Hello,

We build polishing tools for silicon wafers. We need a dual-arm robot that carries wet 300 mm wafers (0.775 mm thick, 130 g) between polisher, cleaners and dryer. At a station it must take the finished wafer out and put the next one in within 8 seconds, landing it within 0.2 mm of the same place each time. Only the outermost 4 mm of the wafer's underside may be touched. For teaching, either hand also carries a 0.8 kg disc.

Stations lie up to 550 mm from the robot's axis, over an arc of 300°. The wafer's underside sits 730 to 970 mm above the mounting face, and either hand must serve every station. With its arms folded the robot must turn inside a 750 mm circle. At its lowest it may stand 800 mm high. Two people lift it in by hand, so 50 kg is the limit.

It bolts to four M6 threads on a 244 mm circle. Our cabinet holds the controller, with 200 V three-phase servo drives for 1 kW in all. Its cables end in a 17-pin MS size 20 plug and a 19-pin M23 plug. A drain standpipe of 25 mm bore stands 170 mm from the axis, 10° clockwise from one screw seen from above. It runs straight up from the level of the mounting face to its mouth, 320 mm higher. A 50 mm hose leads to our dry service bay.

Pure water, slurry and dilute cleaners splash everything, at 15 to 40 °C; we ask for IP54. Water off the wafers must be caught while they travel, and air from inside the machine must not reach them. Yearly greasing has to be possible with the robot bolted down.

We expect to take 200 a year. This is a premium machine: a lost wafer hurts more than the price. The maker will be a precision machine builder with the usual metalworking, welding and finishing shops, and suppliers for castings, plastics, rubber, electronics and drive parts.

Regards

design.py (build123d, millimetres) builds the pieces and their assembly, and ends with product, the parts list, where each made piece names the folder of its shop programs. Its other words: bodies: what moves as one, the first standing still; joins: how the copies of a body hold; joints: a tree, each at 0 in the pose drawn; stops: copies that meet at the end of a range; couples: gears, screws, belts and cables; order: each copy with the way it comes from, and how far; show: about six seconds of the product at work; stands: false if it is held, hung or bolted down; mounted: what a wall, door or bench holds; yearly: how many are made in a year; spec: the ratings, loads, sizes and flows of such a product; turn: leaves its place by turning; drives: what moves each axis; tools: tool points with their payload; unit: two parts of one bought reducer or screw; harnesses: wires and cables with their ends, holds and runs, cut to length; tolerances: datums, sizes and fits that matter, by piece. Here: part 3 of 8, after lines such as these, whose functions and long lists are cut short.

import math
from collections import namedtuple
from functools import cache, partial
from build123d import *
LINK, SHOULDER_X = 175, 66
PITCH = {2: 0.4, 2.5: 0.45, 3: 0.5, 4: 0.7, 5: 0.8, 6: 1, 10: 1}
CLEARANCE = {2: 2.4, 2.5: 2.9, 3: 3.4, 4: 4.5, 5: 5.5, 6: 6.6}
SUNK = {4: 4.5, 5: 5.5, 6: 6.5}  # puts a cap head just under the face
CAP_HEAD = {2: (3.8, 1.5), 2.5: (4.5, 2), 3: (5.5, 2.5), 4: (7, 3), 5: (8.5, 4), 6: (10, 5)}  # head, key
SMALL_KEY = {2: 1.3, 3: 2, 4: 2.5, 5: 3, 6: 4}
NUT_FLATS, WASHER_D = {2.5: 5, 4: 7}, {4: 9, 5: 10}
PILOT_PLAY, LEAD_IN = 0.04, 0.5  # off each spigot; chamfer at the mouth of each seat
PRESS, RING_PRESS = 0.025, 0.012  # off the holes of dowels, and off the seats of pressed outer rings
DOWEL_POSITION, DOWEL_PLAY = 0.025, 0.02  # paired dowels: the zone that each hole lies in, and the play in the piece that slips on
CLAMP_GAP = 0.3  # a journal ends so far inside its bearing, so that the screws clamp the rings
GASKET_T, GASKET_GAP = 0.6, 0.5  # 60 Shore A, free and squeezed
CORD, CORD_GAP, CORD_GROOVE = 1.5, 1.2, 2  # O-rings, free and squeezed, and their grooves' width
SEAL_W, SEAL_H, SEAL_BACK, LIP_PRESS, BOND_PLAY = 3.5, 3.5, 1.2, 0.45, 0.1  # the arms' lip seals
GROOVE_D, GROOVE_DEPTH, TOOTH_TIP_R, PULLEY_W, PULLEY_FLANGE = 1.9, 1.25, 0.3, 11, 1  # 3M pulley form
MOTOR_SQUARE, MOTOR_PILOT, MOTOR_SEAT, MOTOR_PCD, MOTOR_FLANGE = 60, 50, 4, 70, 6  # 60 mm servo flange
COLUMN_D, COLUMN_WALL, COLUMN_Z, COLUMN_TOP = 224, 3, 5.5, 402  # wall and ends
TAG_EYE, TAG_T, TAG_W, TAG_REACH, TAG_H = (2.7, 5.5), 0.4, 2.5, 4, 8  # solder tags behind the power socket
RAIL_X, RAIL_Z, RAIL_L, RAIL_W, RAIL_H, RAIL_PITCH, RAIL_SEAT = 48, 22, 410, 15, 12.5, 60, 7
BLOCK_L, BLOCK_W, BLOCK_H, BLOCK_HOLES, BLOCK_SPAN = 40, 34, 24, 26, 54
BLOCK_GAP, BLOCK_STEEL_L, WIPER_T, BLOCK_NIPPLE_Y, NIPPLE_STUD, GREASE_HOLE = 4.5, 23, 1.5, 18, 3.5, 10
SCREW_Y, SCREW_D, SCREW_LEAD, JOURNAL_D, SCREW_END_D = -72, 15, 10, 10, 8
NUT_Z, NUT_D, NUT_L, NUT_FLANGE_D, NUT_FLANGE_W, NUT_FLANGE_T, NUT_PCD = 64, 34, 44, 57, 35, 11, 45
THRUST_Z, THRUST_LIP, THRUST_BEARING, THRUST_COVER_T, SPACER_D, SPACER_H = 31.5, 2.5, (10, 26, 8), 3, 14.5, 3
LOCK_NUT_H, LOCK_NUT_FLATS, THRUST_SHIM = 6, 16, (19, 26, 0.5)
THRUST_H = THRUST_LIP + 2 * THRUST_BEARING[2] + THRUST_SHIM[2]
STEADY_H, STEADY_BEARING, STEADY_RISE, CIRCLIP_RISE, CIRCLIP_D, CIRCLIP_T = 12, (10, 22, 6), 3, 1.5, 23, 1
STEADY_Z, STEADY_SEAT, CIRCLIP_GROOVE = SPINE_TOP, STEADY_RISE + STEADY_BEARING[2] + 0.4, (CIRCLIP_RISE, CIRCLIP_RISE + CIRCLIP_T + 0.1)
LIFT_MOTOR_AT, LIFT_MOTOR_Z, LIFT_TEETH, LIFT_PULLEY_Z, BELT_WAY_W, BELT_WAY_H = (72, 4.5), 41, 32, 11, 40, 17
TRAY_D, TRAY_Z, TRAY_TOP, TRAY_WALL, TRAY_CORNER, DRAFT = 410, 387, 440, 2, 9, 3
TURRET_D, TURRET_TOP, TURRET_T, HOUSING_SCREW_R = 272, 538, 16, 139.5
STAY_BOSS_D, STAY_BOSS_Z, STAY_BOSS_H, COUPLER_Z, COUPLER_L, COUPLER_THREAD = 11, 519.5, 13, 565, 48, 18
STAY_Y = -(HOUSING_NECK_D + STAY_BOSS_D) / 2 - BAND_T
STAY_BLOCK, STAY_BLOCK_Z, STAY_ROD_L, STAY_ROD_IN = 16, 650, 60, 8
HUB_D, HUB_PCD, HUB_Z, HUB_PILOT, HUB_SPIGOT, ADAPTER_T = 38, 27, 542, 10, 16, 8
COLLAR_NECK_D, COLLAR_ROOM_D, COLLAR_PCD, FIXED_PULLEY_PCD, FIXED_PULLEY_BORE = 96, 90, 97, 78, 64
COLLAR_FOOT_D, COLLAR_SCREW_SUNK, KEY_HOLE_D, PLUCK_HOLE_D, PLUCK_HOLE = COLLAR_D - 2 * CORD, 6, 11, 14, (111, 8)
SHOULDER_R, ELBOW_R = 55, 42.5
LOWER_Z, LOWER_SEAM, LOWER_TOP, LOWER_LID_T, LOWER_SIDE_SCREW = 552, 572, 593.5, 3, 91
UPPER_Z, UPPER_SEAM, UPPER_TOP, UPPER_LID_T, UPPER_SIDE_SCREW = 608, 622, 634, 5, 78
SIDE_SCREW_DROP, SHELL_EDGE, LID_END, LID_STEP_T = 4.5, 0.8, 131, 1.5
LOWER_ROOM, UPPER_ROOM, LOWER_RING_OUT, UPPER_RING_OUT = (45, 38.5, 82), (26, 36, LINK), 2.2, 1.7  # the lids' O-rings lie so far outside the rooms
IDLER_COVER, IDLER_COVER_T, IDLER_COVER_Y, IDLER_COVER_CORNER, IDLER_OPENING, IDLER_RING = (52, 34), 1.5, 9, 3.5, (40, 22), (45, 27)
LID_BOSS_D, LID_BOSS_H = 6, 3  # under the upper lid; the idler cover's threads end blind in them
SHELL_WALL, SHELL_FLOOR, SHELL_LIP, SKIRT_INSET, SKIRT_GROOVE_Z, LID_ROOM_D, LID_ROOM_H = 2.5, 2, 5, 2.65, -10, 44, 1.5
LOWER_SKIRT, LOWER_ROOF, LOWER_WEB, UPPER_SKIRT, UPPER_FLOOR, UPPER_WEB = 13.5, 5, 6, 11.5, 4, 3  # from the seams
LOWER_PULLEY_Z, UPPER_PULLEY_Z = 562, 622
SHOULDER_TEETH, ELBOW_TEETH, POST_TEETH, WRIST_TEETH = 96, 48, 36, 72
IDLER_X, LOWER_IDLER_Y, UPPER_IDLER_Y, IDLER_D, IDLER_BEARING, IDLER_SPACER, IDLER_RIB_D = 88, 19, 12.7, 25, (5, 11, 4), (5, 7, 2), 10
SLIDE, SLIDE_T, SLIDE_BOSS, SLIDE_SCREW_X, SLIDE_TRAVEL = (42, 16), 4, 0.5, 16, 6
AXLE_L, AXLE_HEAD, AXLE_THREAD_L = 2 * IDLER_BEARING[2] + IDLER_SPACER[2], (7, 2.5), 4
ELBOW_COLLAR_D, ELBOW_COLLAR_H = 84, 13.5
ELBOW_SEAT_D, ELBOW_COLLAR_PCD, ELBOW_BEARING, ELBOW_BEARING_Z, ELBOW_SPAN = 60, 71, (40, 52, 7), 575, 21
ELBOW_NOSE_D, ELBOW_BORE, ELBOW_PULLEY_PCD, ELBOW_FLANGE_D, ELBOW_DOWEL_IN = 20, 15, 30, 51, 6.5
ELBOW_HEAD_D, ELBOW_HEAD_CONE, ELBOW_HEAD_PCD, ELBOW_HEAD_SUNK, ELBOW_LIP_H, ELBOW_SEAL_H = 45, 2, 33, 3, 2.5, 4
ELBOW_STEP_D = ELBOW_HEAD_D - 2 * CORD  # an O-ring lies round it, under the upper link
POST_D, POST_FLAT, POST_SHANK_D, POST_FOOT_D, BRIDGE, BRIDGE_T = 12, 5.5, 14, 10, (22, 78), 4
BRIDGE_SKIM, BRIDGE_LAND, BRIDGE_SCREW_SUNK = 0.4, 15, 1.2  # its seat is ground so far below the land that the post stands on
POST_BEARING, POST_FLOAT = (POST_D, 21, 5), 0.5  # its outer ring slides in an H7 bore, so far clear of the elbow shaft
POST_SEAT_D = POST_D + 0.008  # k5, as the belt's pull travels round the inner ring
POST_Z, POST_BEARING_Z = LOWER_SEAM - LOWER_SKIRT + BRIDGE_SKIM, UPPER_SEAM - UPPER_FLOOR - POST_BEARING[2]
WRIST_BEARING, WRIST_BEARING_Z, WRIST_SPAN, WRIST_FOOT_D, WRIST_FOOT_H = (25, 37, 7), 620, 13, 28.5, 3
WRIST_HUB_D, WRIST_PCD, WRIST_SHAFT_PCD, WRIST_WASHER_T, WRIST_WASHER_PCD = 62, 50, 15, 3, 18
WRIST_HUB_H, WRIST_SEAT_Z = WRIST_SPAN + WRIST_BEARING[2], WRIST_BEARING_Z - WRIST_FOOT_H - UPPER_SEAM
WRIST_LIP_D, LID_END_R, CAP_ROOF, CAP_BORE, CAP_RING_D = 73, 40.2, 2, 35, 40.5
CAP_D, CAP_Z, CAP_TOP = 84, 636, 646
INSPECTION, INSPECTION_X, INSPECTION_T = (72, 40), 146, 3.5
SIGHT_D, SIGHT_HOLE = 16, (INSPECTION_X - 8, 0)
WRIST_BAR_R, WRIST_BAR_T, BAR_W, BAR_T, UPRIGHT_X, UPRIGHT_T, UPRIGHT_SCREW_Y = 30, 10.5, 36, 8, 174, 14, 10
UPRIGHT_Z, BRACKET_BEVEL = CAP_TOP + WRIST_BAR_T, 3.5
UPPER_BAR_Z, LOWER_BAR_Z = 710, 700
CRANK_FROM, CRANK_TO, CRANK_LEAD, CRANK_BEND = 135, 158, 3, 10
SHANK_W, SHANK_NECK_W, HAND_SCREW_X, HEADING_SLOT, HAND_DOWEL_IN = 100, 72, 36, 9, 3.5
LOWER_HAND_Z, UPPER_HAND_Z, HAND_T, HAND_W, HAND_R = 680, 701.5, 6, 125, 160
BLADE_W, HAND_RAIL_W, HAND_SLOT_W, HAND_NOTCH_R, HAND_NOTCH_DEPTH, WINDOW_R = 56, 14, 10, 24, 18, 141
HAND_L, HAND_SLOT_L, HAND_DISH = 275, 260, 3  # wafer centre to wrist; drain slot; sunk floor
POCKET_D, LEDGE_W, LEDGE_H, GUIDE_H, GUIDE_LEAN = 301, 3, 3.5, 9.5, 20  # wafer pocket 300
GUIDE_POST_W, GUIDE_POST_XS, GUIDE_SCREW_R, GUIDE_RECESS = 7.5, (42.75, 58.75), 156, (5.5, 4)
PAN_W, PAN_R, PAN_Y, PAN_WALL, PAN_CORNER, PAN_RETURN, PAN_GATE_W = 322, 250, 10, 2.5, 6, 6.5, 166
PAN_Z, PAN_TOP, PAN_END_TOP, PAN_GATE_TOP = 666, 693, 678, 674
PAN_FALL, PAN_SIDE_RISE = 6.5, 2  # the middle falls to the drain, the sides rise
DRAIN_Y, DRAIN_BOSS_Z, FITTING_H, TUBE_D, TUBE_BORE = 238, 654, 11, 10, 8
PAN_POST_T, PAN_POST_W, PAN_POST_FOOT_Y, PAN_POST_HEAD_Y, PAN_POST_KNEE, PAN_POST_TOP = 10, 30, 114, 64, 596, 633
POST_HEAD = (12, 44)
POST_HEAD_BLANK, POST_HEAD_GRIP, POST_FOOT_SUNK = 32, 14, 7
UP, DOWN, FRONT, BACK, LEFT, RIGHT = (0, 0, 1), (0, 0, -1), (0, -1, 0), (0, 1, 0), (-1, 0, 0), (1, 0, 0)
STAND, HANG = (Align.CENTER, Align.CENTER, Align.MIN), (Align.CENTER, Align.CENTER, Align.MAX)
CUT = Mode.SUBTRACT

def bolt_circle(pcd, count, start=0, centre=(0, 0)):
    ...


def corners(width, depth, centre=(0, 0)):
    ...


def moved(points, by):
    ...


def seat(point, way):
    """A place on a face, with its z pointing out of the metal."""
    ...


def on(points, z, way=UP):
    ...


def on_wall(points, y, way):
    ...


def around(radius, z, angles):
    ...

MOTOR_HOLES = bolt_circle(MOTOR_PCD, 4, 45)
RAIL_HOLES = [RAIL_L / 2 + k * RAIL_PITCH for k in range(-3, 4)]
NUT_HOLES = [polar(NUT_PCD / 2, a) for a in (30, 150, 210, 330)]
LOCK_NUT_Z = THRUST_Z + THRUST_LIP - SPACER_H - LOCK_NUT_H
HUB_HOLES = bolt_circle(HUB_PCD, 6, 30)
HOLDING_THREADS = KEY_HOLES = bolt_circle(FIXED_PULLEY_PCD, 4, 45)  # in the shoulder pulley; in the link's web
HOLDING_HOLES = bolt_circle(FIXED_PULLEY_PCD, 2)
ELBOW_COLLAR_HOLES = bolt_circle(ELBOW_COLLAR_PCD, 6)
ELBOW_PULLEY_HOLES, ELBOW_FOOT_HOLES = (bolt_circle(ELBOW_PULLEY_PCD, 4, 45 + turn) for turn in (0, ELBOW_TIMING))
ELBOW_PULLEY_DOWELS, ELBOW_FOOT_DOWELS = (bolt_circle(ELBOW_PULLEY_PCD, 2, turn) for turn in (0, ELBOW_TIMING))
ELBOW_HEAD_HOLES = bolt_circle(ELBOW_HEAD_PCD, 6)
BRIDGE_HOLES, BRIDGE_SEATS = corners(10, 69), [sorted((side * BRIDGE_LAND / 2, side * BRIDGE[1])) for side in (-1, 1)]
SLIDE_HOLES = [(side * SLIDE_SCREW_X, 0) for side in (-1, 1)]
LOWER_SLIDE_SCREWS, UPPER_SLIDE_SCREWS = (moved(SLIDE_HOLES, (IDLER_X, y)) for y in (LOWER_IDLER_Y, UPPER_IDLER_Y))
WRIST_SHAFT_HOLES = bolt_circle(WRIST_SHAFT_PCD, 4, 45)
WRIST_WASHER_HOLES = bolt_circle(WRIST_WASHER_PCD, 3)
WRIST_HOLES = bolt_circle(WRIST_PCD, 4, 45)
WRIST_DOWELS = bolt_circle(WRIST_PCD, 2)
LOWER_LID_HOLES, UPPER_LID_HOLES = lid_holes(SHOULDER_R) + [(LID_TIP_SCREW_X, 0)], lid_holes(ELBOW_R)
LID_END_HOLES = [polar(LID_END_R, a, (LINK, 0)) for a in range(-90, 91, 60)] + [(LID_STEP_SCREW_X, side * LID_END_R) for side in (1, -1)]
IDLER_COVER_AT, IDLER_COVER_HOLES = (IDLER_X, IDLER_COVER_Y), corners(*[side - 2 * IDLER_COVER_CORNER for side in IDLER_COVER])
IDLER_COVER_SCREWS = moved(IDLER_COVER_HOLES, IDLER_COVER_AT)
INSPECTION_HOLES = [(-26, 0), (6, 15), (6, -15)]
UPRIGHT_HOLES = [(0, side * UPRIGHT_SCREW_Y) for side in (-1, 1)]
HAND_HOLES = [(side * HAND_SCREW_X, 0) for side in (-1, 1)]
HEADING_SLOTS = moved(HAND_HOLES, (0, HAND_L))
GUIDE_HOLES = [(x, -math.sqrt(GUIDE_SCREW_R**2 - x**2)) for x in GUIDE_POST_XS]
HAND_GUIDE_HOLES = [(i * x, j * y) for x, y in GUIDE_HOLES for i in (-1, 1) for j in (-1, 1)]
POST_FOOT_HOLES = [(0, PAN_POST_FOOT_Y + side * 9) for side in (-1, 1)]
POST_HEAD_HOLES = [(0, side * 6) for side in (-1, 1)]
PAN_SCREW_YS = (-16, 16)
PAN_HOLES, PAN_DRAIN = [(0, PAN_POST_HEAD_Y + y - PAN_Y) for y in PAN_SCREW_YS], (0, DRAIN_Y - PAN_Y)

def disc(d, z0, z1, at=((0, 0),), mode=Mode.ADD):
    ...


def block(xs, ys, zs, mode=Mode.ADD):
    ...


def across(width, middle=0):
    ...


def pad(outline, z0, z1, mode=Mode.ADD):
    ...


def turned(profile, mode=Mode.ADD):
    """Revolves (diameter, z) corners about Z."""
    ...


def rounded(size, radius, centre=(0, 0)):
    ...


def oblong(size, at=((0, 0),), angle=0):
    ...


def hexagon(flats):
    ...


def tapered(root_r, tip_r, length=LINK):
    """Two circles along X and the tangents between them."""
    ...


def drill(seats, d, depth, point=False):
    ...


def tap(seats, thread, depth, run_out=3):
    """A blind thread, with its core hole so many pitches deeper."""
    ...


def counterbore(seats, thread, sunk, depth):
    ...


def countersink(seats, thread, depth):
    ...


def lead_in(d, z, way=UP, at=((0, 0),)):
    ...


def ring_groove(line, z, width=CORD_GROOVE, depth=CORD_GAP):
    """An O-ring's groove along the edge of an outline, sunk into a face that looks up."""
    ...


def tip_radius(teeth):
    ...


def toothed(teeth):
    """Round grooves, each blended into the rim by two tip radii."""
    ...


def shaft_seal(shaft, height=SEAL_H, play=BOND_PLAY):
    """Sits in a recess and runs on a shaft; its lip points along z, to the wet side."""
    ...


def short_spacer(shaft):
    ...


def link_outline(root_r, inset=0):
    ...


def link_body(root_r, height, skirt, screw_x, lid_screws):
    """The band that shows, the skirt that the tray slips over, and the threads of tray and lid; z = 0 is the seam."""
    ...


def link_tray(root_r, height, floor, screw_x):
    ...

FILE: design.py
def lower_lid_room(more=0):
    root_r, tip_r, length = LOWER_ROOM
    return tapered(root_r + more, tip_r + more, length)


def lower_tray_well():
    """The tray's floor lies lower beyond the shoulder seal."""
    inside, begin = link_outline(SHOULDER_R, SHELL_WALL), COLLAR_NECK_D / 2 + SEAL_W + SHELL_WALL
    with BuildSketch() as well:
        add(inside)
        with Locations((begin, 0)):
            Rectangle(LINK, LINK, align=(Align.MAX, Align.CENTER), mode=CUT)
        fillet(well.vertices().group_by(Axis.X)[0], 9)
    return well.sketch


def upper_belt_room(more=0):
    root_r, tip_r, length = UPPER_ROOM
    return tapered(root_r + more, tip_r + more, length)


def skirt_groove_root():
    return link_outline(SHOULDER_R, SHELL_WALL + CORD_GAP)


def make_lower_link():
    height, web_top = LOWER_TOP - LOWER_SEAM, LOWER_ROOF + LOWER_WEB
    with BuildPart() as link:
        link_body(SHOULDER_R, height, LOWER_SKIRT, LOWER_SIDE_SCREW, LOWER_LID_HOLES)
        # Grooves of the tray's and the lid's O-rings, belt room below the web, screw room above it
        pad(link_outline(SHOULDER_R) - skirt_groove_root(), *across(CORD_GROOVE, SKIRT_GROOVE_Z), CUT)
        pad(tapered(tip_radius(SHOULDER_TEETH) + 3.5, ELBOW_SEAT_D / 2 - 2), -LOWER_SKIRT, LOWER_ROOF, CUT)
        pad(lower_lid_room(), web_top, height, CUT)
        ring_groove(lower_lid_room(LOWER_RING_OUT), height)
        disc(KEY_HOLE_D, 0, web_top, KEY_HOLES, CUT)
        disc(CLEARANCE[4], 0, web_top, HOLDING_HOLES, CUT)
        disc(PLUCK_HOLE_D, 0, web_top, [PLUCK_HOLE], CUT)  # the belt is seen here, and plucked to measure its tension
        disc(HUB_SPIGOT, 0, height, mode=CUT)
        lead_in(HUB_SPIGOT, LOWER_ROOF, DOWN)
        disc(CLEARANCE[5], 0, height, HUB_HOLES, CUT)
        pad(oblong((CLEARANCE[3] + SLIDE_TRAVEL, CLEARANCE[3]), LOWER_SLIDE_SCREWS, 90), 0, web_top, CUT)
        with Locations((LINK, 0)):
            disc(ELBOW_SEAT_D + 1, -LOWER_SKIRT, LOWER_ROOF, mode=CUT)
            disc(ELBOW_SEAT_D, 0, height, mode=CUT)
            disc(ELBOW_SEAT_D + 2 * CORD_GROOVE, height - CORD_GAP, height, mode=CUT)
            tap(on(ELBOW_COLLAR_HOLES, height), 4, 9.5)
            tap(on(BRIDGE_HOLES, -LOWER_SKIRT, DOWN), 3, 7)
    return link.part


def make_lower_link_tray():
    height = LOWER_SEAM - LOWER_Z
    with BuildPart() as tray:
        link_tray(SHOULDER_R, height, SHELL_LIP, LOWER_SIDE_SCREW)
        chamfer(tray.faces().sort_by(Axis.Z)[-1].inner_wires()[0].edges(), LEAD_IN)
        pad(lower_tray_well(), SHELL_FLOOR - height, 0, CUT)
        disc(COLLAR_NECK_D + 1, -height, 0, mode=CUT)
        disc(COLLAR_NECK_D + 2 * SEAL_W, -height, SEAL_H - height, mode=CUT)
    return tray.part


def make_lower_link_lid():
    with BuildPart() as lid:
        pad(link_outline(SHOULDER_R), 0, LOWER_LID_T)
        block((LID_END, LINK + SHOULDER_R), across(2 * SHOULDER_R), (0, LOWER_LID_T), CUT)
        countersink(on(LOWER_LID_HOLES, LOWER_LID_T), 3, LOWER_LID_T)
    return lid.part


def idler_slide():
    pad(rounded(SLIDE, 3), 0, SLIDE_T)
    disc(AXLE_HEAD[0], SLIDE_T, SLIDE_T + SLIDE_BOSS)
    disc(4, 0, SLIDE_T + SLIDE_BOSS, mode=CUT)


def make_lower_idler_slide():  # locked from above, through slots in the link
    with BuildPart() as slide:
        idler_slide()
        disc(3, 0, SLIDE_T, SLIDE_HOLES, CUT)
    return slide.part


def make_upper_idler_slide():
    with BuildPart() as slide:
        idler_slide()
        pad(oblong((CLEARANCE[3] + SLIDE_TRAVEL, CLEARANCE[3]), SLIDE_HOLES, 90), 0, SLIDE_T, CUT)
    return slide.part


def make_idler_roller():  # runs on the belt's back, with its rib caught between two bearings
    bore = IDLER_BEARING[1] - RING_PRESS
    with BuildPart() as roller:
        disc(IDLER_D, 0, AXLE_L)
        disc(IDLER_RIB_D, 0, AXLE_L, mode=CUT)
        for z, way in ((0, DOWN), (AXLE_L, UP)):
            drill(on([(0, 0)], z, way), bore, IDLER_BEARING[2])
            lead_in(bore, z, way)
    return roller.part


def make_elbow_collar():
    """Houses the elbow's two bearings and its seal; z = 0 is its seat on the link."""
    bore, width = ELBOW_BEARING[1] - RING_PRESS, ELBOW_BEARING[2]
    foot, top, spigot = ELBOW_BEARING_Z - LOWER_TOP, ELBOW_COLLAR_H, ELBOW_SEAT_D - PILOT_PLAY
    with BuildPart() as collar:
        turned([(bore, foot), (spigot - 1, foot), (spigot, foot + 1), (spigot, 0), (ELBOW_COLLAR_D, 0), (ELBOW_COLLAR_D, top - 0.5), (ELBOW_COLLAR_D - 1, top),
                (ELBOW_SEAT_D - 2, top), (ELBOW_SEAT_D - 2, top + ELBOW_LIP_H), (bore, top + ELBOW_LIP_H), (bore, foot + ELBOW_SPAN),
                (bore - 3, foot + ELBOW_SPAN), (bore - 3, foot + width), (bore, foot + width)])
        lead_in(bore, foot, DOWN)
        lead_in(bore, top + ELBOW_LIP_H)
        counterbore(on(ELBOW_COLLAR_HOLES, top), 4, COLLAR_SCREW_SUNK, top)
    return collar.part

def make_elbow_shaft():  # hollow; joins the elbow pulley to the upper link
    journal, nose, spigot, crown = ELBOW_BEARING[0], ELBOW_NOSE_D - PILOT_PLAY, POST_BEARING[1] - PILOT_PLAY, POST_BEARING_Z - POST_FLOAT - ELBOW_BEARING_Z
    foot, shoulder, top = LOWER_PULLEY_Z - ELBOW_BEARING_Z + 1, ELBOW_SPAN + ELBOW_BEARING[2], UPPER_SEAM - UPPER_SKIRT - ELBOW_BEARING_Z
    with BuildPart() as shaft:
        turned([(ELBOW_BORE, foot), (nose - 1, foot), (nose, foot + 0.5), (nose, CLAMP_GAP), (journal - 1, CLAMP_GAP), (journal, 1), (journal, shoulder),
                (journal + 3.5, shoulder), (ELBOW_HEAD_D, shoulder + ELBOW_HEAD_CONE), (ELBOW_HEAD_D, top - CORD_GAP), (ELBOW_STEP_D, top - CORD_GAP),
                (ELBOW_STEP_D, top), (spigot, top), (spigot, crown - 0.5), (spigot - 1, crown), (ELBOW_BORE + 3, crown), (ELBOW_BORE, crown - 1.5)])
        tap(on(ELBOW_FOOT_HOLES, CLAMP_GAP, DOWN), 3, 7)
        drill(on(ELBOW_FOOT_DOWELS, CLAMP_GAP, DOWN), 4 - PRESS, ELBOW_DOWEL_IN + 1.5, point=True)
        tap(on(ELBOW_HEAD_HOLES, top), 4, 9)
    return shaft.part


def inner_spacer(size, span):
    bore, _, width = size
    with BuildPart() as spacer:
        disc(bore + 3.5, 0, span - width)
        disc(bore + 0.1, 0, span - width, mode=CUT)
    return spacer.part


def make_elbow_spacer():  # matched to the collar's shoulder to set the preload
    return inner_spacer(ELBOW_BEARING, ELBOW_SPAN)


def make_wrist_spacer():  # matched to the pulley's shoulder to set the preload
    return inner_spacer(WRIST_BEARING, WRIST_SPAN)


def make_elbow_ring():  # preloads the bearings, and is the pulley's upper flange
    with BuildPart() as ring:
        disc(ELBOW_FLANGE_D, 0, PULLEY_FLANGE)
        disc(ELBOW_BEARING[0] + 3.5, 0, 2 * PULLEY_FLANGE)
        disc(ELBOW_NOSE_D, 0, 2 * PULLEY_FLANGE, mode=CUT)
        disc(CLEARANCE[3], 0, 2 * PULLEY_FLANGE, ELBOW_PULLEY_HOLES, CUT)
        disc(CLEARANCE[4], 0, 2 * PULLEY_FLANGE, ELBOW_PULLEY_DOWELS, CUT)
    return ring.part


def make_elbow_pulley():  # two dowels time it on its shaft and carry its torque
    with BuildPart() as pulley:
        pad(toothed(ELBOW_TEETH), 0, PULLEY_W)
        disc(ELBOW_NOSE_D, 0, PULLEY_W, mode=CUT)
        disc(CLEARANCE[3], 0, PULLEY_W, ELBOW_PULLEY_HOLES, CUT)
        disc(4 + DOWEL_PLAY, 0, PULLEY_W, ELBOW_PULLEY_DOWELS, CUT)
    return pulley.part


def make_elbow_flange():
    with BuildPart() as flange:
        disc(ELBOW_FLANGE_D, 0, PULLEY_FLANGE)
        disc(ELBOW_NOSE_D + 0.3, 0, PULLEY_FLANGE, mode=CUT)
        disc(CLEARANCE[3], 0, PULLEY_FLANGE, ELBOW_PULLEY_HOLES, CUT)
    return flange.part


def make_elbow_bridge():
    """Holds the post fast to the lower link. Its seat is ground with the journal after welding; it floats on its screws until the bearing has centred it."""
    with BuildPart() as bridge:
        pad(rounded(BRIDGE, 5), 0, BRIDGE_T)
        for ys in BRIDGE_SEATS:
            block(across(BRIDGE[0]), ys, (BRIDGE_T - BRIDGE_SKIM, BRIDGE_T), CUT)
        disc(POST_FOOT_D, 0, BRIDGE_T, mode=CUT)
        counterbore(on(BRIDGE_HOLES, 0, DOWN), 3, BRIDGE_SCREW_SUNK, BRIDGE_T)
    return bridge.part


def make_elbow_post():  # a bearing in the upper link steadies its head against the belt's pull
    height = UPPER_PULLEY_Z + PULLEY_W + PULLEY_FLANGE - POST_Z
    with BuildPart() as post:
        disc(POST_FOOT_D - PILOT_PLAY, -BRIDGE_T, 0)
        disc(POST_SHANK_D, 0, POST_BEARING_Z - POST_Z)
        disc(POST_SEAT_D, 0, POST_BEARING_Z + POST_BEARING[2] - POST_Z)
        disc(POST_D, 0, height)
        chamfer(post.edges().group_by(Axis.Z)[0] + post.edges().group_by(Axis.Z)[-1], 0.5)
        block((POST_FLAT, POST_D), across(POST_D), (height - PULLEY_W, height), CUT)  # flat for the set screw
    return post.part


def make_post_spacer():
    return short_spacer(POST_D)


def make_right_upper_link():
    height = UPPER_TOP - UPPER_SEAM
    with BuildPart() as link:
        link_body(ELBOW_R, height, UPPER_SKIRT, UPPER_SIDE_SCREW, UPPER_LID_HOLES)
        # Belt room above the floor, groove of the lid's O-ring, seats of the elbow and wrist shafts
        pad(upper_belt_room(), -UPPER_FLOOR, height, CUT)
        ring_groove(upper_belt_room(UPPER_RING_OUT), height)
        pad(rounded((76, 36), 8, (72, -14)), -UPPER_SKIRT, -UPPER_FLOOR - UPPER_WEB, CUT)
        disc(POST_BEARING[1], -UPPER_SKIRT, 0, mode=CUT)
        lead_in(POST_BEARING[1], -UPPER_SKIRT, DOWN)
        counterbore(on(ELBOW_HEAD_HOLES, -UPPER_FLOOR), 4, ELBOW_HEAD_SUNK, UPPER_SKIRT)
        tap(on(UPPER_SLIDE_SCREWS, -UPPER_FLOOR), 3, 4.8, run_out=2)
        tap(on(LID_END_HOLES, height), 2, 5.5)
        with Locations((LINK, 0)):
            disc(WRIST_FOOT_D, WRIST_SEAT_Z, 0, mode=CUT)
            countersink(on(WRIST_SHAFT_HOLES, -UPPER_SKIRT, DOWN), 4, UPPER_SKIRT)
    return link.part


def make_left_upper_link():
    with BuildPart() as link:
        add(make_right_upper_link())
        disc(SIGHT_D, -UPPER_SKIRT, 0, [SIGHT_HOLE], CUT)  # sight hole on the wrist pulley's teeth
        with Locations((INSPECTION_X, 0)):
            tap(on(INSPECTION_HOLES, -UPPER_SKIRT, DOWN), 3, 4.3, run_out=2)
    return link.part


def make_right_upper_tray():
    height = UPPER_SEAM - UPPER_Z
    with BuildPart() as tray:
        link_tray(ELBOW_R, height, SHELL_FLOOR, UPPER_SIDE_SCREW)
        disc(ELBOW_SEAT_D - 1, -height, 0, mode=CUT)
    return tray.part


def make_left_upper_tray():
    with BuildPart() as tray:
        add(make_right_upper_tray())
        disc(SIGHT_D, UPPER_Z - UPPER_SEAM, 0, [SIGHT_HOLE], CUT)
        with Locations((INSPECTION_X, 0)):
            disc(CLEARANCE[3], UPPER_Z - UPPER_SEAM, 0, INSPECTION_HOLES, CUT)
    return tray.part


def make_inspection_plate():
    with BuildPart() as plate:
        pad(oblong(INSPECTION), 0, INSPECTION_T)
        countersink(on(INSPECTION_HOLES, 0, DOWN), 3, INSPECTION_T)
    return plate.part


def make_inspection_gasket():  # one on each side of the tray's floor
    with BuildPart() as gasket:
        pad(oblong([side - 2 for side in INSPECTION]), 0, GASKET_T)
        disc(SIGHT_D, 0, GASKET_T, moved([SIGHT_HOLE], (-INSPECTION_X, 0)), CUT)
        disc(CLEARANCE[3], 0, GASKET_T, INSPECTION_HOLES, CUT)
    return gasket.part


def idler_ring_line():
    return oblong(IDLER_RING, [IDLER_COVER_AT])


def make_upper_link_lid():
    with BuildPart() as lid:
        pad(link_outline(ELBOW_R), 0, UPPER_LID_T)
        chamfer(lid.edges().group_by(Axis.Z)[-1], SHELL_EDGE)
        block((LID_END, LINK + SHOULDER_R), across(2 * SHOULDER_R), (LID_STEP_T, UPPER_LID_T), CUT)
        # The wrist seal's housing under the cap, head room for the post's pulley, and the idler cover's seat
        with Locations((LINK, 0)):
            disc(WRIST_LIP_D, 0, UPPER_LID_T)
            disc(WRIST_HUB_D + 1, 0, UPPER_LID_T, mode=CUT)
            disc(WRIST_HUB_D + 2 * SEAL_W, UPPER_LID_T - SEAL_H, UPPER_LID_T, mode=CUT)
        countersink(on(LID_END_HOLES, LID_STEP_T), 2, LID_STEP_T)
        countersink(on(UPPER_LID_HOLES, UPPER_LID_T), 3, UPPER_LID_T)
        disc(LID_ROOM_D, 0, LID_ROOM_H, mode=CUT)
        ledge = UPPER_LID_T - IDLER_COVER_T
        pad(rounded([side + 0.6 for side in IDLER_COVER], IDLER_COVER_CORNER, IDLER_COVER_AT), ledge, UPPER_LID_T, CUT)
        pad(oblong(IDLER_OPENING, [IDLER_COVER_AT]), 0, ledge, CUT)
        ring_groove(idler_ring_line(), ledge)
        disc(LID_BOSS_D, -LID_BOSS_H, 0, IDLER_COVER_SCREWS)
        tap(on(IDLER_COVER_SCREWS, ledge), 2, 4.2, run_out=2)
    return lid.part


def make_idler_cover():  # lies flush in the lid; under it the belt is checked and tensioned with the hand left on
    with BuildPart() as cover:
        pad(rounded(IDLER_COVER, IDLER_COVER_CORNER), 0, IDLER_COVER_T)
        countersink(on(IDLER_COVER_HOLES, IDLER_COVER_T), 2, IDLER_COVER_T)
    return cover.part


def make_wrist_shaft():
    with BuildPart() as shaft:
        disc(WRIST_FOOT_D - PILOT_PLAY, -WRIST_FOOT_H, 0)
        disc(WRIST_BEARING[0], 0, WRIST_HUB_H - CLAMP_GAP)
        chamfer(shaft.edges().group_by(Axis.Z)[-1], 0.5)
        tap(on(WRIST_SHAFT_HOLES, -WRIST_FOOT_H, DOWN), 4, 7)
        tap(on(WRIST_WASHER_HOLES, WRIST_HUB_H - CLAMP_GAP), 3, 6)
    return shaft.part


def make_wrist_washer():  # preloads the bearings
    with BuildPart() as washer:
        disc(WRIST_FOOT_D, 0, WRIST_WASHER_T)
        countersink(on(WRIST_WASHER_HOLES, WRIST_WASHER_T), 3, WRIST_WASHER_T)
    return washer.part


def make_wrist_pulley():  # runs on two bearings inside it
    bore, width = WRIST_BEARING[1] - RING_PRESS, WRIST_BEARING[2]
    teeth_z = UPPER_PULLEY_Z - WRIST_BEARING_Z
    with BuildPart() as pulley:
        pad(toothed(WRIST_TEETH), teeth_z, teeth_z + PULLEY_W)
        disc(WRIST_HUB_D, 0, WRIST_HUB_H)
        chamfer(pulley.edges().group_by(Axis.Z)[-1], LEAD_IN)
        disc(bore - 3, 0, WRIST_HUB_H, mode=CUT)
        disc(bore, 0, width, mode=CUT)
        disc(bore, WRIST_SPAN, WRIST_HUB_H, mode=CUT)
        lead_in(bore, 0, DOWN)
        lead_in(bore, WRIST_HUB_H)
        tap(on(WRIST_HOLES, WRIST_HUB_H), 4, 9.5)
        drill(on(WRIST_DOWELS, WRIST_HUB_H), 4 + DOWEL_PLAY, 6.5, point=True)
    return pulley.part


def make_wrist_cap():
    top, ledge, skirt = CAP_TOP - CAP_Z, WRIST_BEARING_Z + WRIST_HUB_H - CAP_Z, WRIST_LIP_D + 2
    inner, outer = across(2 * CORD_GROOVE, CAP_RING_D)
    with BuildPart() as cap:
        turned([(skirt, 0), (CAP_D, 0), (CAP_D, top - 1), (CAP_D - 2, top), (0, top), (0, top - CAP_ROOF), (CAP_BORE, top - CAP_ROOF),
                (CAP_BORE, ledge), (skirt, ledge)])
        turned([(inner, ledge), (outer, ledge), (outer, ledge + CORD_GAP), (inner, ledge + CORD_GAP)], CUT)  # O-ring groove
        disc(CLEARANCE[4], 0, top, WRIST_HOLES, CUT)
        disc(4 - PRESS, 0, top, WRIST_DOWELS, CUT)
    return cap.part


# ================================================================ brackets and hands
def bevel_outer_corners():
    chamfer(edges().filter_by(Axis.Z).group_by(Axis.X)[-1], BRACKET_BEVEL)


def make_wrist_bar():
    reach = UPRIGHT_X - SHOULDER_X
    with BuildPart() as bar:
        pad(tapered(WRIST_BAR_R, BAR_W / 2, reach - 2 * UPRIGHT_T), 0, WRIST_BAR_T)
        block((0, reach + UPRIGHT_T / 2), across(BAR_W), (0, WRIST_BAR_T))
        bevel_outer_corners()
        counterbore(on(WRIST_HOLES, WRIST_BAR_T), 4, SUNK[4], WRIST_BAR_T)
        drill(on(WRIST_DOWELS, 0, DOWN), 4 + DOWEL_PLAY, 6.5, point=True)
        with Locations((reach, 0)):
            disc(CLEARANCE[5], 0, WRIST_BAR_T, UPRIGHT_HOLES, CUT)
            drill(on([(0, 0)], WRIST_BAR_T), 3 - PRESS, 7, point=True)
    return bar.part


def upright(height):
    with BuildPart() as post:
        block(across(UPRIGHT_T), across(BAR_W), (0, height))
        bevel_outer_corners()
        drill(on([(0, 0)], 0, DOWN), 3, 6, point=True)
        tap(on(UPRIGHT_HOLES, 0, DOWN), 5, 11)
        tap(on(UPRIGHT_HOLES, height), 5, 9.5)
    return post.part


def make_tall_upright():
    return upright(UPPER_BAR_Z - UPRIGHT_Z)


def make_short_upright():
    return upright(LOWER_BAR_Z - UPRIGHT_Z)


def hand_bar(profile, rise):
    """From the hand's root at the origin out to the upright; of steel, as the hand's overhang twists it."""
    with BuildPart() as bar:
        with BuildSketch(Plane.XZ) as side:
            Polygon(*profile, align=None)
            if crank := side.vertices().filter_by_position(Axis.X, SHANK_W, CRANK_TO):
                fillet(crank, CRANK_BEND)
        extrude(amount=BAR_W / 2, both=True)
        bevel_outer_corners()
        with Locations((UPRIGHT_X, 0)):
            countersink(on(UPRIGHT_HOLES, rise + BAR_T), 5, BAR_T)
        drill(on([(0, 0)], 0, DOWN), 4 + PILOT_PLAY, 5.5, point=True)  # the hand's dowel turns in it
        disc(4, 0, rise + BAR_T, HAND_HOLES, CUT)
    return bar.part


def make_upper_hand_bar():
    rise, root, end = UPPER_BAR_Z - UPPER_HAND_Z - HAND_T, SHANK_W / 2, UPRIGHT_X + UPRIGHT_T / 2
    return hand_bar([(-root, 0), (root, 0), (root, rise), (end, rise), (end, rise + BAR_T), (-root, rise + BAR_T)], rise)


def make_lower_hand_bar():  # cranked down just inside the pan's wall, to pass under the upper hand's wafer
    rise, root, end = LOWER_BAR_Z - LOWER_HAND_Z - HAND_T, SHANK_W / 2, UPRIGHT_X + UPRIGHT_T / 2
    return hand_bar([(-root, 0), (CRANK_FROM, 0), (CRANK_TO, rise), (end, rise), (end, rise + BAR_T), (CRANK_TO - CRANK_LEAD, rise + BAR_T),
                     (CRANK_FROM - CRANK_LEAD, BAR_T), (-root, BAR_T)], rise)


HAND_WINDOW_W = (HAND_W - BLADE_W) / 2 - HAND_RAIL_W


def hand_dish():
    return rounded((BLADE_W + HAND_WINDOW_W, HAND_SLOT_L - 3 * HAND_SLOT_W), 7)


def guide_recesses():
    return oblong((16 + GUIDE_RECESS[0], GUIDE_RECESS[0]), [(x, y + math.copysign(8, y)) for x, y in HAND_GUIDE_HOLES], 90)


def make_hand():
    """An open frame about the wafer's centre: two rails, a slotted blade and two cross pieces that carry the guides."""
    gap_x, gap_w, heel = sum(GUIDE_POST_XS) / 2, GUIDE_POST_XS[1] - GUIDE_POST_XS[0] - GUIDE_POST_W, HAND_L + BAR_W / 2
    with BuildPart() as hand:
        with BuildSketch() as outline:
            Circle(HAND_R)
            Rectangle(HAND_W, 2 * HAND_R, mode=Mode.INTERSECT)
            # The shank widens toward its root
            Polygon((SHANK_NECK_W / 2, WINDOW_R), (SHANK_W / 2, heel), (-SHANK_W / 2, heel), (-SHANK_NECK_W / 2, WINDOW_R), align=None)
            fillet([v for v in outline.vertices() if abs(v.X) < BLADE_W and v.Y > 0], 5)
            with Locations((0, HAND_NOTCH_DEPTH - HAND_NOTCH_R - HAND_R)):
                Circle(HAND_NOTCH_R, mode=CUT)
            with Locations(*corners(2 * gap_x, 2 * HAND_R)):
                SlotOverall(28, gap_w, rotation=90, mode=CUT)
            SlotOverall(HAND_SLOT_L, HAND_SLOT_W, rotation=90, mode=CUT)
        extrude(amount=HAND_T)
        with BuildSketch() as windows:
            with GridLocations(BLADE_W + HAND_WINDOW_W, 0, 2, 1):
                Rectangle(HAND_WINDOW_W, 2 * HAND_R)
            Circle(WINDOW_R, mode=Mode.INTERSECT)
            fillet(windows.vertices(), 3.5)
        extrude(amount=HAND_T, mode=CUT)
        pad(hand_dish(), HAND_T - HAND_DISH, HAND_T, CUT)
        pad(guide_recesses(), 0, GUIDE_RECESS[1], CUT)
        disc(CLEARANCE[2], 0, HAND_T, HAND_GUIDE_HOLES, CUT)
        # The hand swings about a dowel, and is clamped through two slots; both faces of this root are kept free of PTFE
        drill(on([(0, HAND_L)], HAND_T), 4 - PRESS, HAND_DOWEL_IN + 0.5, point=True)
        pad(oblong((HEADING_SLOT, CLEARANCE[4]), HEADING_SLOTS, 90), 0, HAND_T, CUT)
    return hand.part


GUIDE_AT = GUIDE_HOLES[0]


def make_right_wafer_guide():
    """Two tapered posts on a common ledge, about the inner post's screw; four guides make a wafer pocket 300."""
    top_d = POCKET_D + 2 * (GUIDE_H - LEDGE_H) * math.tan(math.radians(GUIDE_LEAN))
    inner, outer = GUIDE_POST_XS
    with BuildPart() as guide, Locations((-GUIDE_AT[0], -GUIDE_AT[1])):
        block((inner - GUIDE_POST_W / 2, outer + GUIDE_POST_W / 2), (-HAND_R, 0), (0, GUIDE_H))
        disc(2 * HAND_R, 0, GUIDE_H, mode=Mode.INTERSECT)
        disc(POCKET_D - 2 * LEDGE_W, 0, GUIDE_H, mode=CUT)
        with Locations((0, 0, LEDGE_H)):
            Cone(POCKET_D / 2, top_d / 2, GUIDE_H - LEDGE_H, align=STAND, mode=CUT)
        gap = (inner + GUIDE_POST_W / 2, outer - GUIDE_POST_W / 2)
        block(gap, (-HAND_R, 0), (LEDGE_H, GUIDE_H), CUT)
        pad(oblong((28, gap[1] - gap[0]), [(sum(gap) / 2 - GUIDE_AT[0], -HAND_R - GUIDE_AT[1])], 90), 0, LEDGE_H, CUT)
        tap(on(GUIDE_HOLES, 0, DOWN), 2, 5)
    return guide.part


def make_left_wafer_guide():
    with BuildPart() as guide:
        add(make_right_wafer_guide())
        mirror(about=Plane.YZ, mode=Mode.REPLACE)
    return guide.part


# ================================================================ pan, its post, stay and drain
PAN_TILT = math.degrees(math.atan(PAN_FALL / (2 * PAN_R)))


def keel(y):
    """Height of the pan's underside along its middle."""
    return PAN_Z - PAN_FALL * (y - PAN_Y + PAN_R) / (2 * PAN_R)


def under_pan(y, z):
    """The pan's underside, for a piece whose origin is at y and z."""
    return Pos(0, 0, keel(y) - z) * Rot(-PAN_TILT, 0, 0)


def pan_form(inset):
    """The pan as a solid, that far inside its skin; z = 0 is the underside at the front."""
    top, low = PAN_TOP - PAN_Z, -2 * PAN_FALL
    with BuildPart() as form:
        for z in (low, top):
            less = inset + (top - z) * math.tan(math.radians(DRAFT))
            with BuildSketch(Plane.XY.offset(z)) as plan:
                Circle(PAN_R - less)
                Rectangle(PAN_W - 2 * less, 2 * PAN_R + 2, mode=Mode.INTERSECT)
                fillet(plan.vertices(), PAN_CORNER + 3 - less)
        loft(ruled=True)
        for y, middle, side in ((-PAN_R, 0, 0.5), (PAN_R, -PAN_FALL, PAN_SIDE_RISE)):
            with BuildSketch(Plane.XZ.offset(-y)):
                with BuildLine():
                    floor = ThreePointArc((-PAN_W / 2, side + inset), (0, middle + inset), (PAN_W / 2, side + inset))
                    Polyline(floor @ 1, (PAN_W / 2, low - 1), (-PAN_W / 2, low - 1), floor @ 0)
                make_face()
        loft(ruled=True, mode=CUT)
        fillet(form.faces().sort_by(Axis.Z)[0].edges(), PAN_CORNER - inset)
    return form.part


def make_pan():
    top = PAN_TOP - PAN_Z
    with BuildPart() as pan:
        add(pan_form(0))
        add(pan_form(PAN_WALL), mode=CUT)
        block(across(PAN_W - 2 * PAN_RETURN), across(2 * PAN_R + 2), (PAN_END_TOP - PAN_Z, top + 1), CUT)  # the wafers pass here
        block(across(PAN_GATE_W), across(2 * PAN_R + 2), (PAN_GATE_TOP - PAN_Z, top + 1), CUT)  # and the lower hand here
        disc(5, -PAN_FALL, top, PAN_HOLES, CUT)
        disc(TUBE_BORE, -PAN_FALL - 1, top, [PAN_DRAIN], CUT)
    return pan.part


def make_pan_post():
    """A cranked plate that stands between the arms; its foot is the origin."""
    knee, top, crank, half = PAN_POST_KNEE - TURRET_TOP, PAN_POST_TOP - TURRET_TOP, PAN_POST_HEAD_Y - PAN_POST_FOOT_Y, PAN_POST_W / 2
    with BuildPart() as post:
        with BuildSketch(Plane.YZ) as outline:
            Polygon((-half, 0), (half, 0), (half, knee + 8), (crank + half + 6, top), (crank - half, top), (crank - half, top - 14),
                    (-half, knee - 8), align=None)
            fillet(outline.vertices().filter_by_position(Axis.Y, knee - 9, knee + 9), 25)
        extrude(amount=PAN_POST_T / 2, both=True)
        drill(on([(0, 0)], 0, DOWN), 3, 6, point=True)
        tap(on(moved(POST_FOOT_HOLES, (0, -PAN_POST_FOOT_Y)), 0, DOWN), 5, 11.5)
        tap(on(moved(POST_HEAD_HOLES, (0, crank)), top), 4, 7.5)
    return post.part


def make_post_head():
    face = under_pan(PAN_POST_HEAD_Y, PAN_POST_TOP)
    with BuildPart() as head:
        pad(rounded(POST_HEAD, 1), 0, POST_HEAD_BLANK)
        counterbore(on(POST_HEAD_HOLES, POST_HEAD_BLANK), 4, POST_HEAD_BLANK - POST_HEAD_GRIP, POST_HEAD_BLANK)
        split(bisect_by=Plane(face), keep=Keep.BOTTOM)
        tap([face * Pos(0, y) for y in PAN_SCREW_YS], 4, 8)
    return head.part


def make_stay_block():
    with BuildPart() as boss:
        pad(rounded((STAY_BLOCK, STAY_BLOCK), 1), 0, 20)
        split(bisect_by=Plane(under_pan(STAY_Y, STAY_BLOCK_Z)), keep=Keep.BOTTOM)
        tap(on([(0, 0)], 0, DOWN), 4, STAY_ROD_IN + 1.5)
    return boss.part


def make_stay_boss():
    with BuildPart() as boss:
        disc(STAY_BOSS_D, 0, STAY_BOSS_H)
        chamfer(boss.edges().filter_by(GeomType.CIRCLE), 0.5)
        disc(4, 0, STAY_BOSS_H, mode=CUT)
    return boss.part


def make_stay_coupler():
    with BuildPart() as coupler:
        pad(hexagon(NUT_FLATS[4]), 0, COUPLER_L)
        disc(4 - PITCH[4], 0, COUPLER_L, mode=CUT)
        drill(on([(0, 0)], 0, DOWN) + on([(0, 0)], COUPLER_L), 4, COUPLER_THREAD)
    return coupler.part


def make_pan_drain_boss():
    with BuildPart() as boss:
        turned([(10, 0), (17, 0), (26, 4.5), (26, 8), (10, 8)])  # M10 x 1 inside
        split(bisect_by=Plane(under_pan(DRAIN_Y, DRAIN_BOSS_Z)), keep=Keep.BOTTOM)
    return boss.part


# ================================================================ standard parts
@cache
def standard(name):
    """A screw, nut, washer, rod or dowel, by its standard's name."""
    kind, size = name.split()
    d, *rest = [float(n) for n in size.lstrip("M").split("x")]
    length = rest[0] if rest else 0
    with BuildPart() as part:
        if kind == "ISO4032":
            height, flats = 0.8 * d, NUT_FLATS[d]
            pad(hexagon(flats), 0, height)
            turned([(d, 0), (flats - 0.1, 0), (1.2 * flats, flats / 14), (1.2 * flats, height - flats / 14), (flats - 0.1, height), (d, height)],
                   Mode.INTERSECT)
        elif kind in ("ISO7089", "NYLON"):
            disc(WASHER_D[d], 0, 0.2 * d)
            disc(d + 0.3, 0, 0.2 * d, mode=CUT)
        elif kind == "ISO2338":
            disc(d, 0, length)
            chamfer(part.edges().filter_by(GeomType.CIRCLE), 0.1 * d)
        else:
            disc(d, -length, 0)
            chamfer(part.edges().group_by(Axis.Z)[0], 0.12 * d)
        if kind == "ISO4762":
            head, key = CAP_HEAD[d]
            turned([(0, 0), (head, 0), (head, 0.9 * d), (0.9 * head, d), (0, d)])
            pad(hexagon(key), 0.45 * d, d, CUT)
        elif kind == "ISO7380":
            turned([(0, 0), (1.9 * d, 0), (1.9 * d, 0.08 * d), (1.73 * d, 0.22 * d), (1.35 * d, 0.42 * d), (0.85 * d, 0.55 * d), (0, 0.55 * d)])
            pad(hexagon(SMALL_KEY[d]), 0.2 * d, d, CUT)
        elif kind == "ISO10642":
            turned([(0, 0), (2.24 * d, 0), (d, -0.62 * d), (0, -0.62 * d)])
            pad(hexagon(SMALL_KEY[d]), -0.44 * d, 0, CUT)
        elif kind == "ISO4026":
            pad(hexagon(d / 2), -0.55 * d, 0, CUT)
    return part.part


def bearing_ring(size, outer):
    bore, outside, width = size
    race = bore + 0.32 * (outside - bore)
    with BuildPart() as ring:
        disc(outside if outer else race, 0, width)
        if outer:
            chamfer(ring.edges().filter_by(GeomType.CIRCLE), 0.3)
        disc(race + 0.4 if outer else bore, 0, width, mode=CUT)
    return ring.part


def lock_washer(bore, outside, thickness):
    with BuildPart() as washer:
        disc(outside, 0, thickness)
        disc(bore, 0, thickness, mode=CUT)
        disc(outside / 6, 0, thickness, bolt_circle(outside, 8), CUT)
    return washer.part


def make_screen_tag():
    bore, outside = TAG_EYE
    with BuildPart() as tag:
        disc(outside, 0, TAG_T)
        block((0, TAG_REACH), across(TAG_W), (0, TAG_T))
        block(across(TAG_T, TAG_REACH), across(TAG_W), (0, TAG_H))
        disc(bore, 0, TAG_T, mode=CUT)
    return tag.part


def make_circlip():
    with BuildPart() as clip:
        disc(CIRCLIP_D, 0, CIRCLIP_T)
        disc(CIRCLIP_D - 5, 0, CIRCLIP_T, mode=CUT)
        block((0, CIRCLIP_D), across(5), (0, CIRCLIP_T), CUT)
    return clip.part


def o_ring(bore, cord):
    with BuildPart() as ring:
        Torus((bore + cord) / 2, cord / 2)
    return ring.part


def laid_ring(outline, cord):
    """An O-ring as it lies along the edge of an outline."""
    path = outline().wire()
    with BuildPart() as ring:
        with BuildSketch(Plane(path @ 0, z_dir=path % 0)):
            Circle(cord / 2)
        sweep(path=path)
    return ring.part


def make_elbow_seal():  # oversize for its bore
    return shaft_seal(ELBOW_HEAD_D, ELBOW_SEAL_H, play=-0.25)


def plain_ring(bore, outside, thickness):
    with BuildPart() as ring:
        disc(outside, 0, thickness)
        disc(bore, 0, thickness, mode=CUT)
    return ring.part


def make_grease_plug():
    neck, barb = GREASE_HOLE + 0.2, -COLUMN_WALL - 0.2
    with BuildPart() as plug:
        turned([(0, 1.5), (neck + 2, 1.5), (neck + 4, 0), (neck, 0), (neck, barb), (neck + 1.2, barb), (neck - 1.2, barb - 2.5), (neck - 3.5, barb - 2.5),
                (neck - 3.5, 0), (0, 0)])
    return plug.part


def make_idler_axle():
    """A shoulder screw; z = 0 is the shoulder's seat."""
    head_d, head_h = AXLE_HEAD
    with BuildPart() as axle:
        disc(4, -AXLE_THREAD_L, 0)
        disc(IDLER_BEARING[0] - 0.01, 0, AXLE_L)
        disc(head_d, AXLE_L, AXLE_L + head_h)
        chamfer(axle.edges().group_by(Axis.Z)[0] + axle.edges().group_by(Axis.Z)[-1], 0.4)
        pad(hexagon(SMALL_KEY[4]), AXLE_L + 0.5, AXLE_L + head_h, CUT)
    return axle.part


LOCK_NUT_SCREW = around(LOCK_NUT_FLATS / 2, LOCK_NUT_H / 2, [90])

def make_lock_nut():
    with BuildPart() as nut:
        pad(hexagon(LOCK_NUT_FLATS), 0, LOCK_NUT_H)
        disc(JOURNAL_D, 0, LOCK_NUT_H, mode=CUT)
        drill(LOCK_NUT_SCREW, 3, LOCK_NUT_FLATS / 2)
    return nut.part


# ================================================================ bought units
KEYS = {8: (2, 0.8), 14: (5, 2)}  # DIN 6885: width, and height over the shaft
SERVO_SHAFT, FLAT_SERVO_SHAFT = (14, 30), (8, 18)
LIFT_MOTOR_L, TURN_MOTOR_L, REACH_MOTOR_L, ENCODER_L, STUD_L = 164, 97, 57, 18, 6
POWER_SOCKET_Y, ENCODER_SOCKET_Y = 9, -8


def key(d, z0, z1, mode=Mode.ADD):
    width, height = KEYS[d]
    block((0, d / 2 + height + (0.2 if mode == CUT else 0)), across(width), (z0, z1), mode)


def motor_socket(length, y):
    """The mouth of a socket on the encoder cap: z points out, x along its pins."""
    return Location(Plane((MOTOR_SQUARE / 2, y, 1 + ENCODER_L / 2 - length), BACK, RIGHT))


def servo_case(length, shaft):
    with BuildPart() as case:
        pad(rounded((MOTOR_SQUARE, MOTOR_SQUARE), 5), ENCODER_L - length, 0)
        for x, y in MOTOR_HOLES:
            pad(rounded((20, 20), 5, (x + math.copysign(5, x), y + math.copysign(5, y))), -length, -MOTOR_FLANGE, CUT)
        disc(CLEARANCE[5], -MOTOR_FLANGE, 0, MOTOR_HOLES, CUT)
        disc(MOTOR_PILOT, -length, 3)
        block((0, MOTOR_SQUARE / 2), across(34), (2 - length, ENCODER_L - length))
        for y, size, depth in ((POWER_SOCKET_Y, (13.2, 7.2), 6), (ENCODER_SOCKET_Y, (14.1, 4.8), 4.5)):
            with Locations(motor_socket(length, y)):
                Box(*size, depth, align=HANG, mode=CUT)
        disc(shaft[0] + 0.1, -30, 3, mode=CUT)
    return case.part


def servo_shaft(shaft):
    d, length = shaft
    with BuildPart() as rotor:
        disc(d, -30, length)
        key(d, length / 3, length - 1)
    return rotor.part


def make_rail():
    with BuildPart() as rail:
        block(across(RAIL_W), (0, RAIL_H), (0, RAIL_L))
        disc(4, 0, RAIL_L, [(side * RAIL_W / 2, RAIL_H - 4) for side in (-1, 1)], CUT)
        counterbore(on_wall([(0, z) for z in RAIL_HOLES], RAIL_H, BACK), 4, RAIL_H - RAIL_SEAT, RAIL_H)
    return rail.part


BLOCK_NIPPLES = [seat((0, BLOCK_NIPPLE_Y, way[2] * (BLOCK_L / 2 - WIPER_T)), way) for way in (DOWN, UP)]
NUT_NIPPLE = seat((0, NUT_FLANGE_W / 2, NUT_FLANGE_T / 2), BACK)


def astride_rail(width, top, zs):
    block(across(width), (BLOCK_GAP, top), zs)
    block(across(RAIL_W + 0.06), (0, RAIL_H + 0.03), zs, CUT)
    disc(3.94, *zs, [(side * RAIL_W / 2, RAIL_H - 4) for side in (-1, 1)])


def make_rail_block():
    """A steel body between two ball return caps."""
    with BuildPart() as runner:
        block(across(BLOCK_W), (BLOCK_GAP, BLOCK_H), across(BLOCK_STEEL_L))
        astride_rail(BLOCK_W - 1, BLOCK_H - 0.5, across(BLOCK_L - 2 * WIPER_T))
        drill(on_wall([(side * BLOCK_HOLES / 2, 0) for side in (-1, 1)], BLOCK_H, BACK), 4, 7)
        drill(BLOCK_NIPPLES, 3, NIPPLE_STUD + 1)
    return runner.part


def make_rail_wiper():
    with BuildPart() as wiper:
        astride_rail(BLOCK_W - 1, BLOCK_H - 0.5, across(WIPER_T))
        disc(6.5, *across(WIPER_T), [(0, BLOCK_NIPPLE_Y)], CUT)
    return wiper.part


def make_grease_nipple():
    with BuildPart() as nipple:
        pad(hexagon(4), 0, 2.5)
        turned([(0, -NIPPLE_STUD), (3, -NIPPLE_STUD), (3, 2.5), (2.4, 3.2), (3.5, 4.2), (3.5, 4.8), (2, 6), (0, 6)])
        disc(1, -NIPPLE_STUD, 5, mode=CUT)
    return nipple.part


SCREW_Z = THRUST_Z + THRUST_H - THRUST_SHIM[2]  # the ball screw's lower shoulder
KEY_TOP, SCREW_KEY_TOP = (d / 2 + KEYS[d][1] for d in (SERVO_SHAFT[0], SCREW_END_D))
SCREW_KEY, SCREW_KEY_L = Location(Plane((SCREW_KEY_TOP, 0, PULLEY_FLANGE + PULLEY_W / 2), UP, RIGHT)), 10


def make_screw_key():
    width, _ = KEYS[SCREW_END_D]
    with BuildPart() as feather:
        pad(oblong((SCREW_KEY_L, width)), -width, 0)
    return feather.part


def make_ball_screw():
    top, foot, thread = STEADY_Z + STEADY_RISE - SCREW_Z, LIFT_PULLEY_Z - SCREW_Z, LOCK_NUT_Z - 1 - SCREW_Z
    with BuildPart() as screw:
        disc(SCREW_D, 0, top - 2)
        disc(JOURNAL_D + 3, 0, top)
        disc(JOURNAL_D + RING_PRESS / 2, top, top + STEADY_BEARING[2])  # k5
        disc(JOURNAL_D, thread, 0)
        disc(SCREW_END_D, foot, 0)
        add(Pos(0, 0, foot) * SCREW_KEY * make_screw_key(), mode=CUT)
    return screw.part


def make_ball_nut():
    with BuildPart() as nut:
        disc(NUT_FLANGE_D, 0, NUT_FLANGE_T)
        block(across(NUT_FLANGE_D + 1), across(NUT_FLANGE_W), (0, NUT_FLANGE_T), Mode.INTERSECT)
        disc(NUT_D, 0, NUT_L)
        disc(SCREW_D + 0.1, 0, NUT_L, mode=CUT)
        disc(CLEARANCE[5], 0, NUT_FLANGE_T, NUT_HOLES, CUT)
        drill([NUT_NIPPLE], 3, NIPPLE_STUD + 1)
        drill([NUT_NIPPLE], 1.5, NUT_FLANGE_W / 2)
    return nut.part


def flanged_pulley(teeth, bore):
    """A catalogue pulley with its set screw along X; z = 0 is where the teeth begin."""
    low, high, flange = -PULLEY_FLANGE, PULLEY_W + PULLEY_FLANGE, round(2 * tip_radius(teeth) + 4)
    with BuildPart() as pulley:
        pad(toothed(teeth), 0, PULLEY_W)
        disc(flange, low, 0)
        disc(flange, PULLEY_W, high)
        disc(bore, low, high, mode=CUT)
        if bore in KEYS:
            key(bore, low, high, CUT)
        drill(around(tip_radius(teeth), PULLEY_W / 2, [0]), 4, tip_radius(teeth))
    return pulley.part
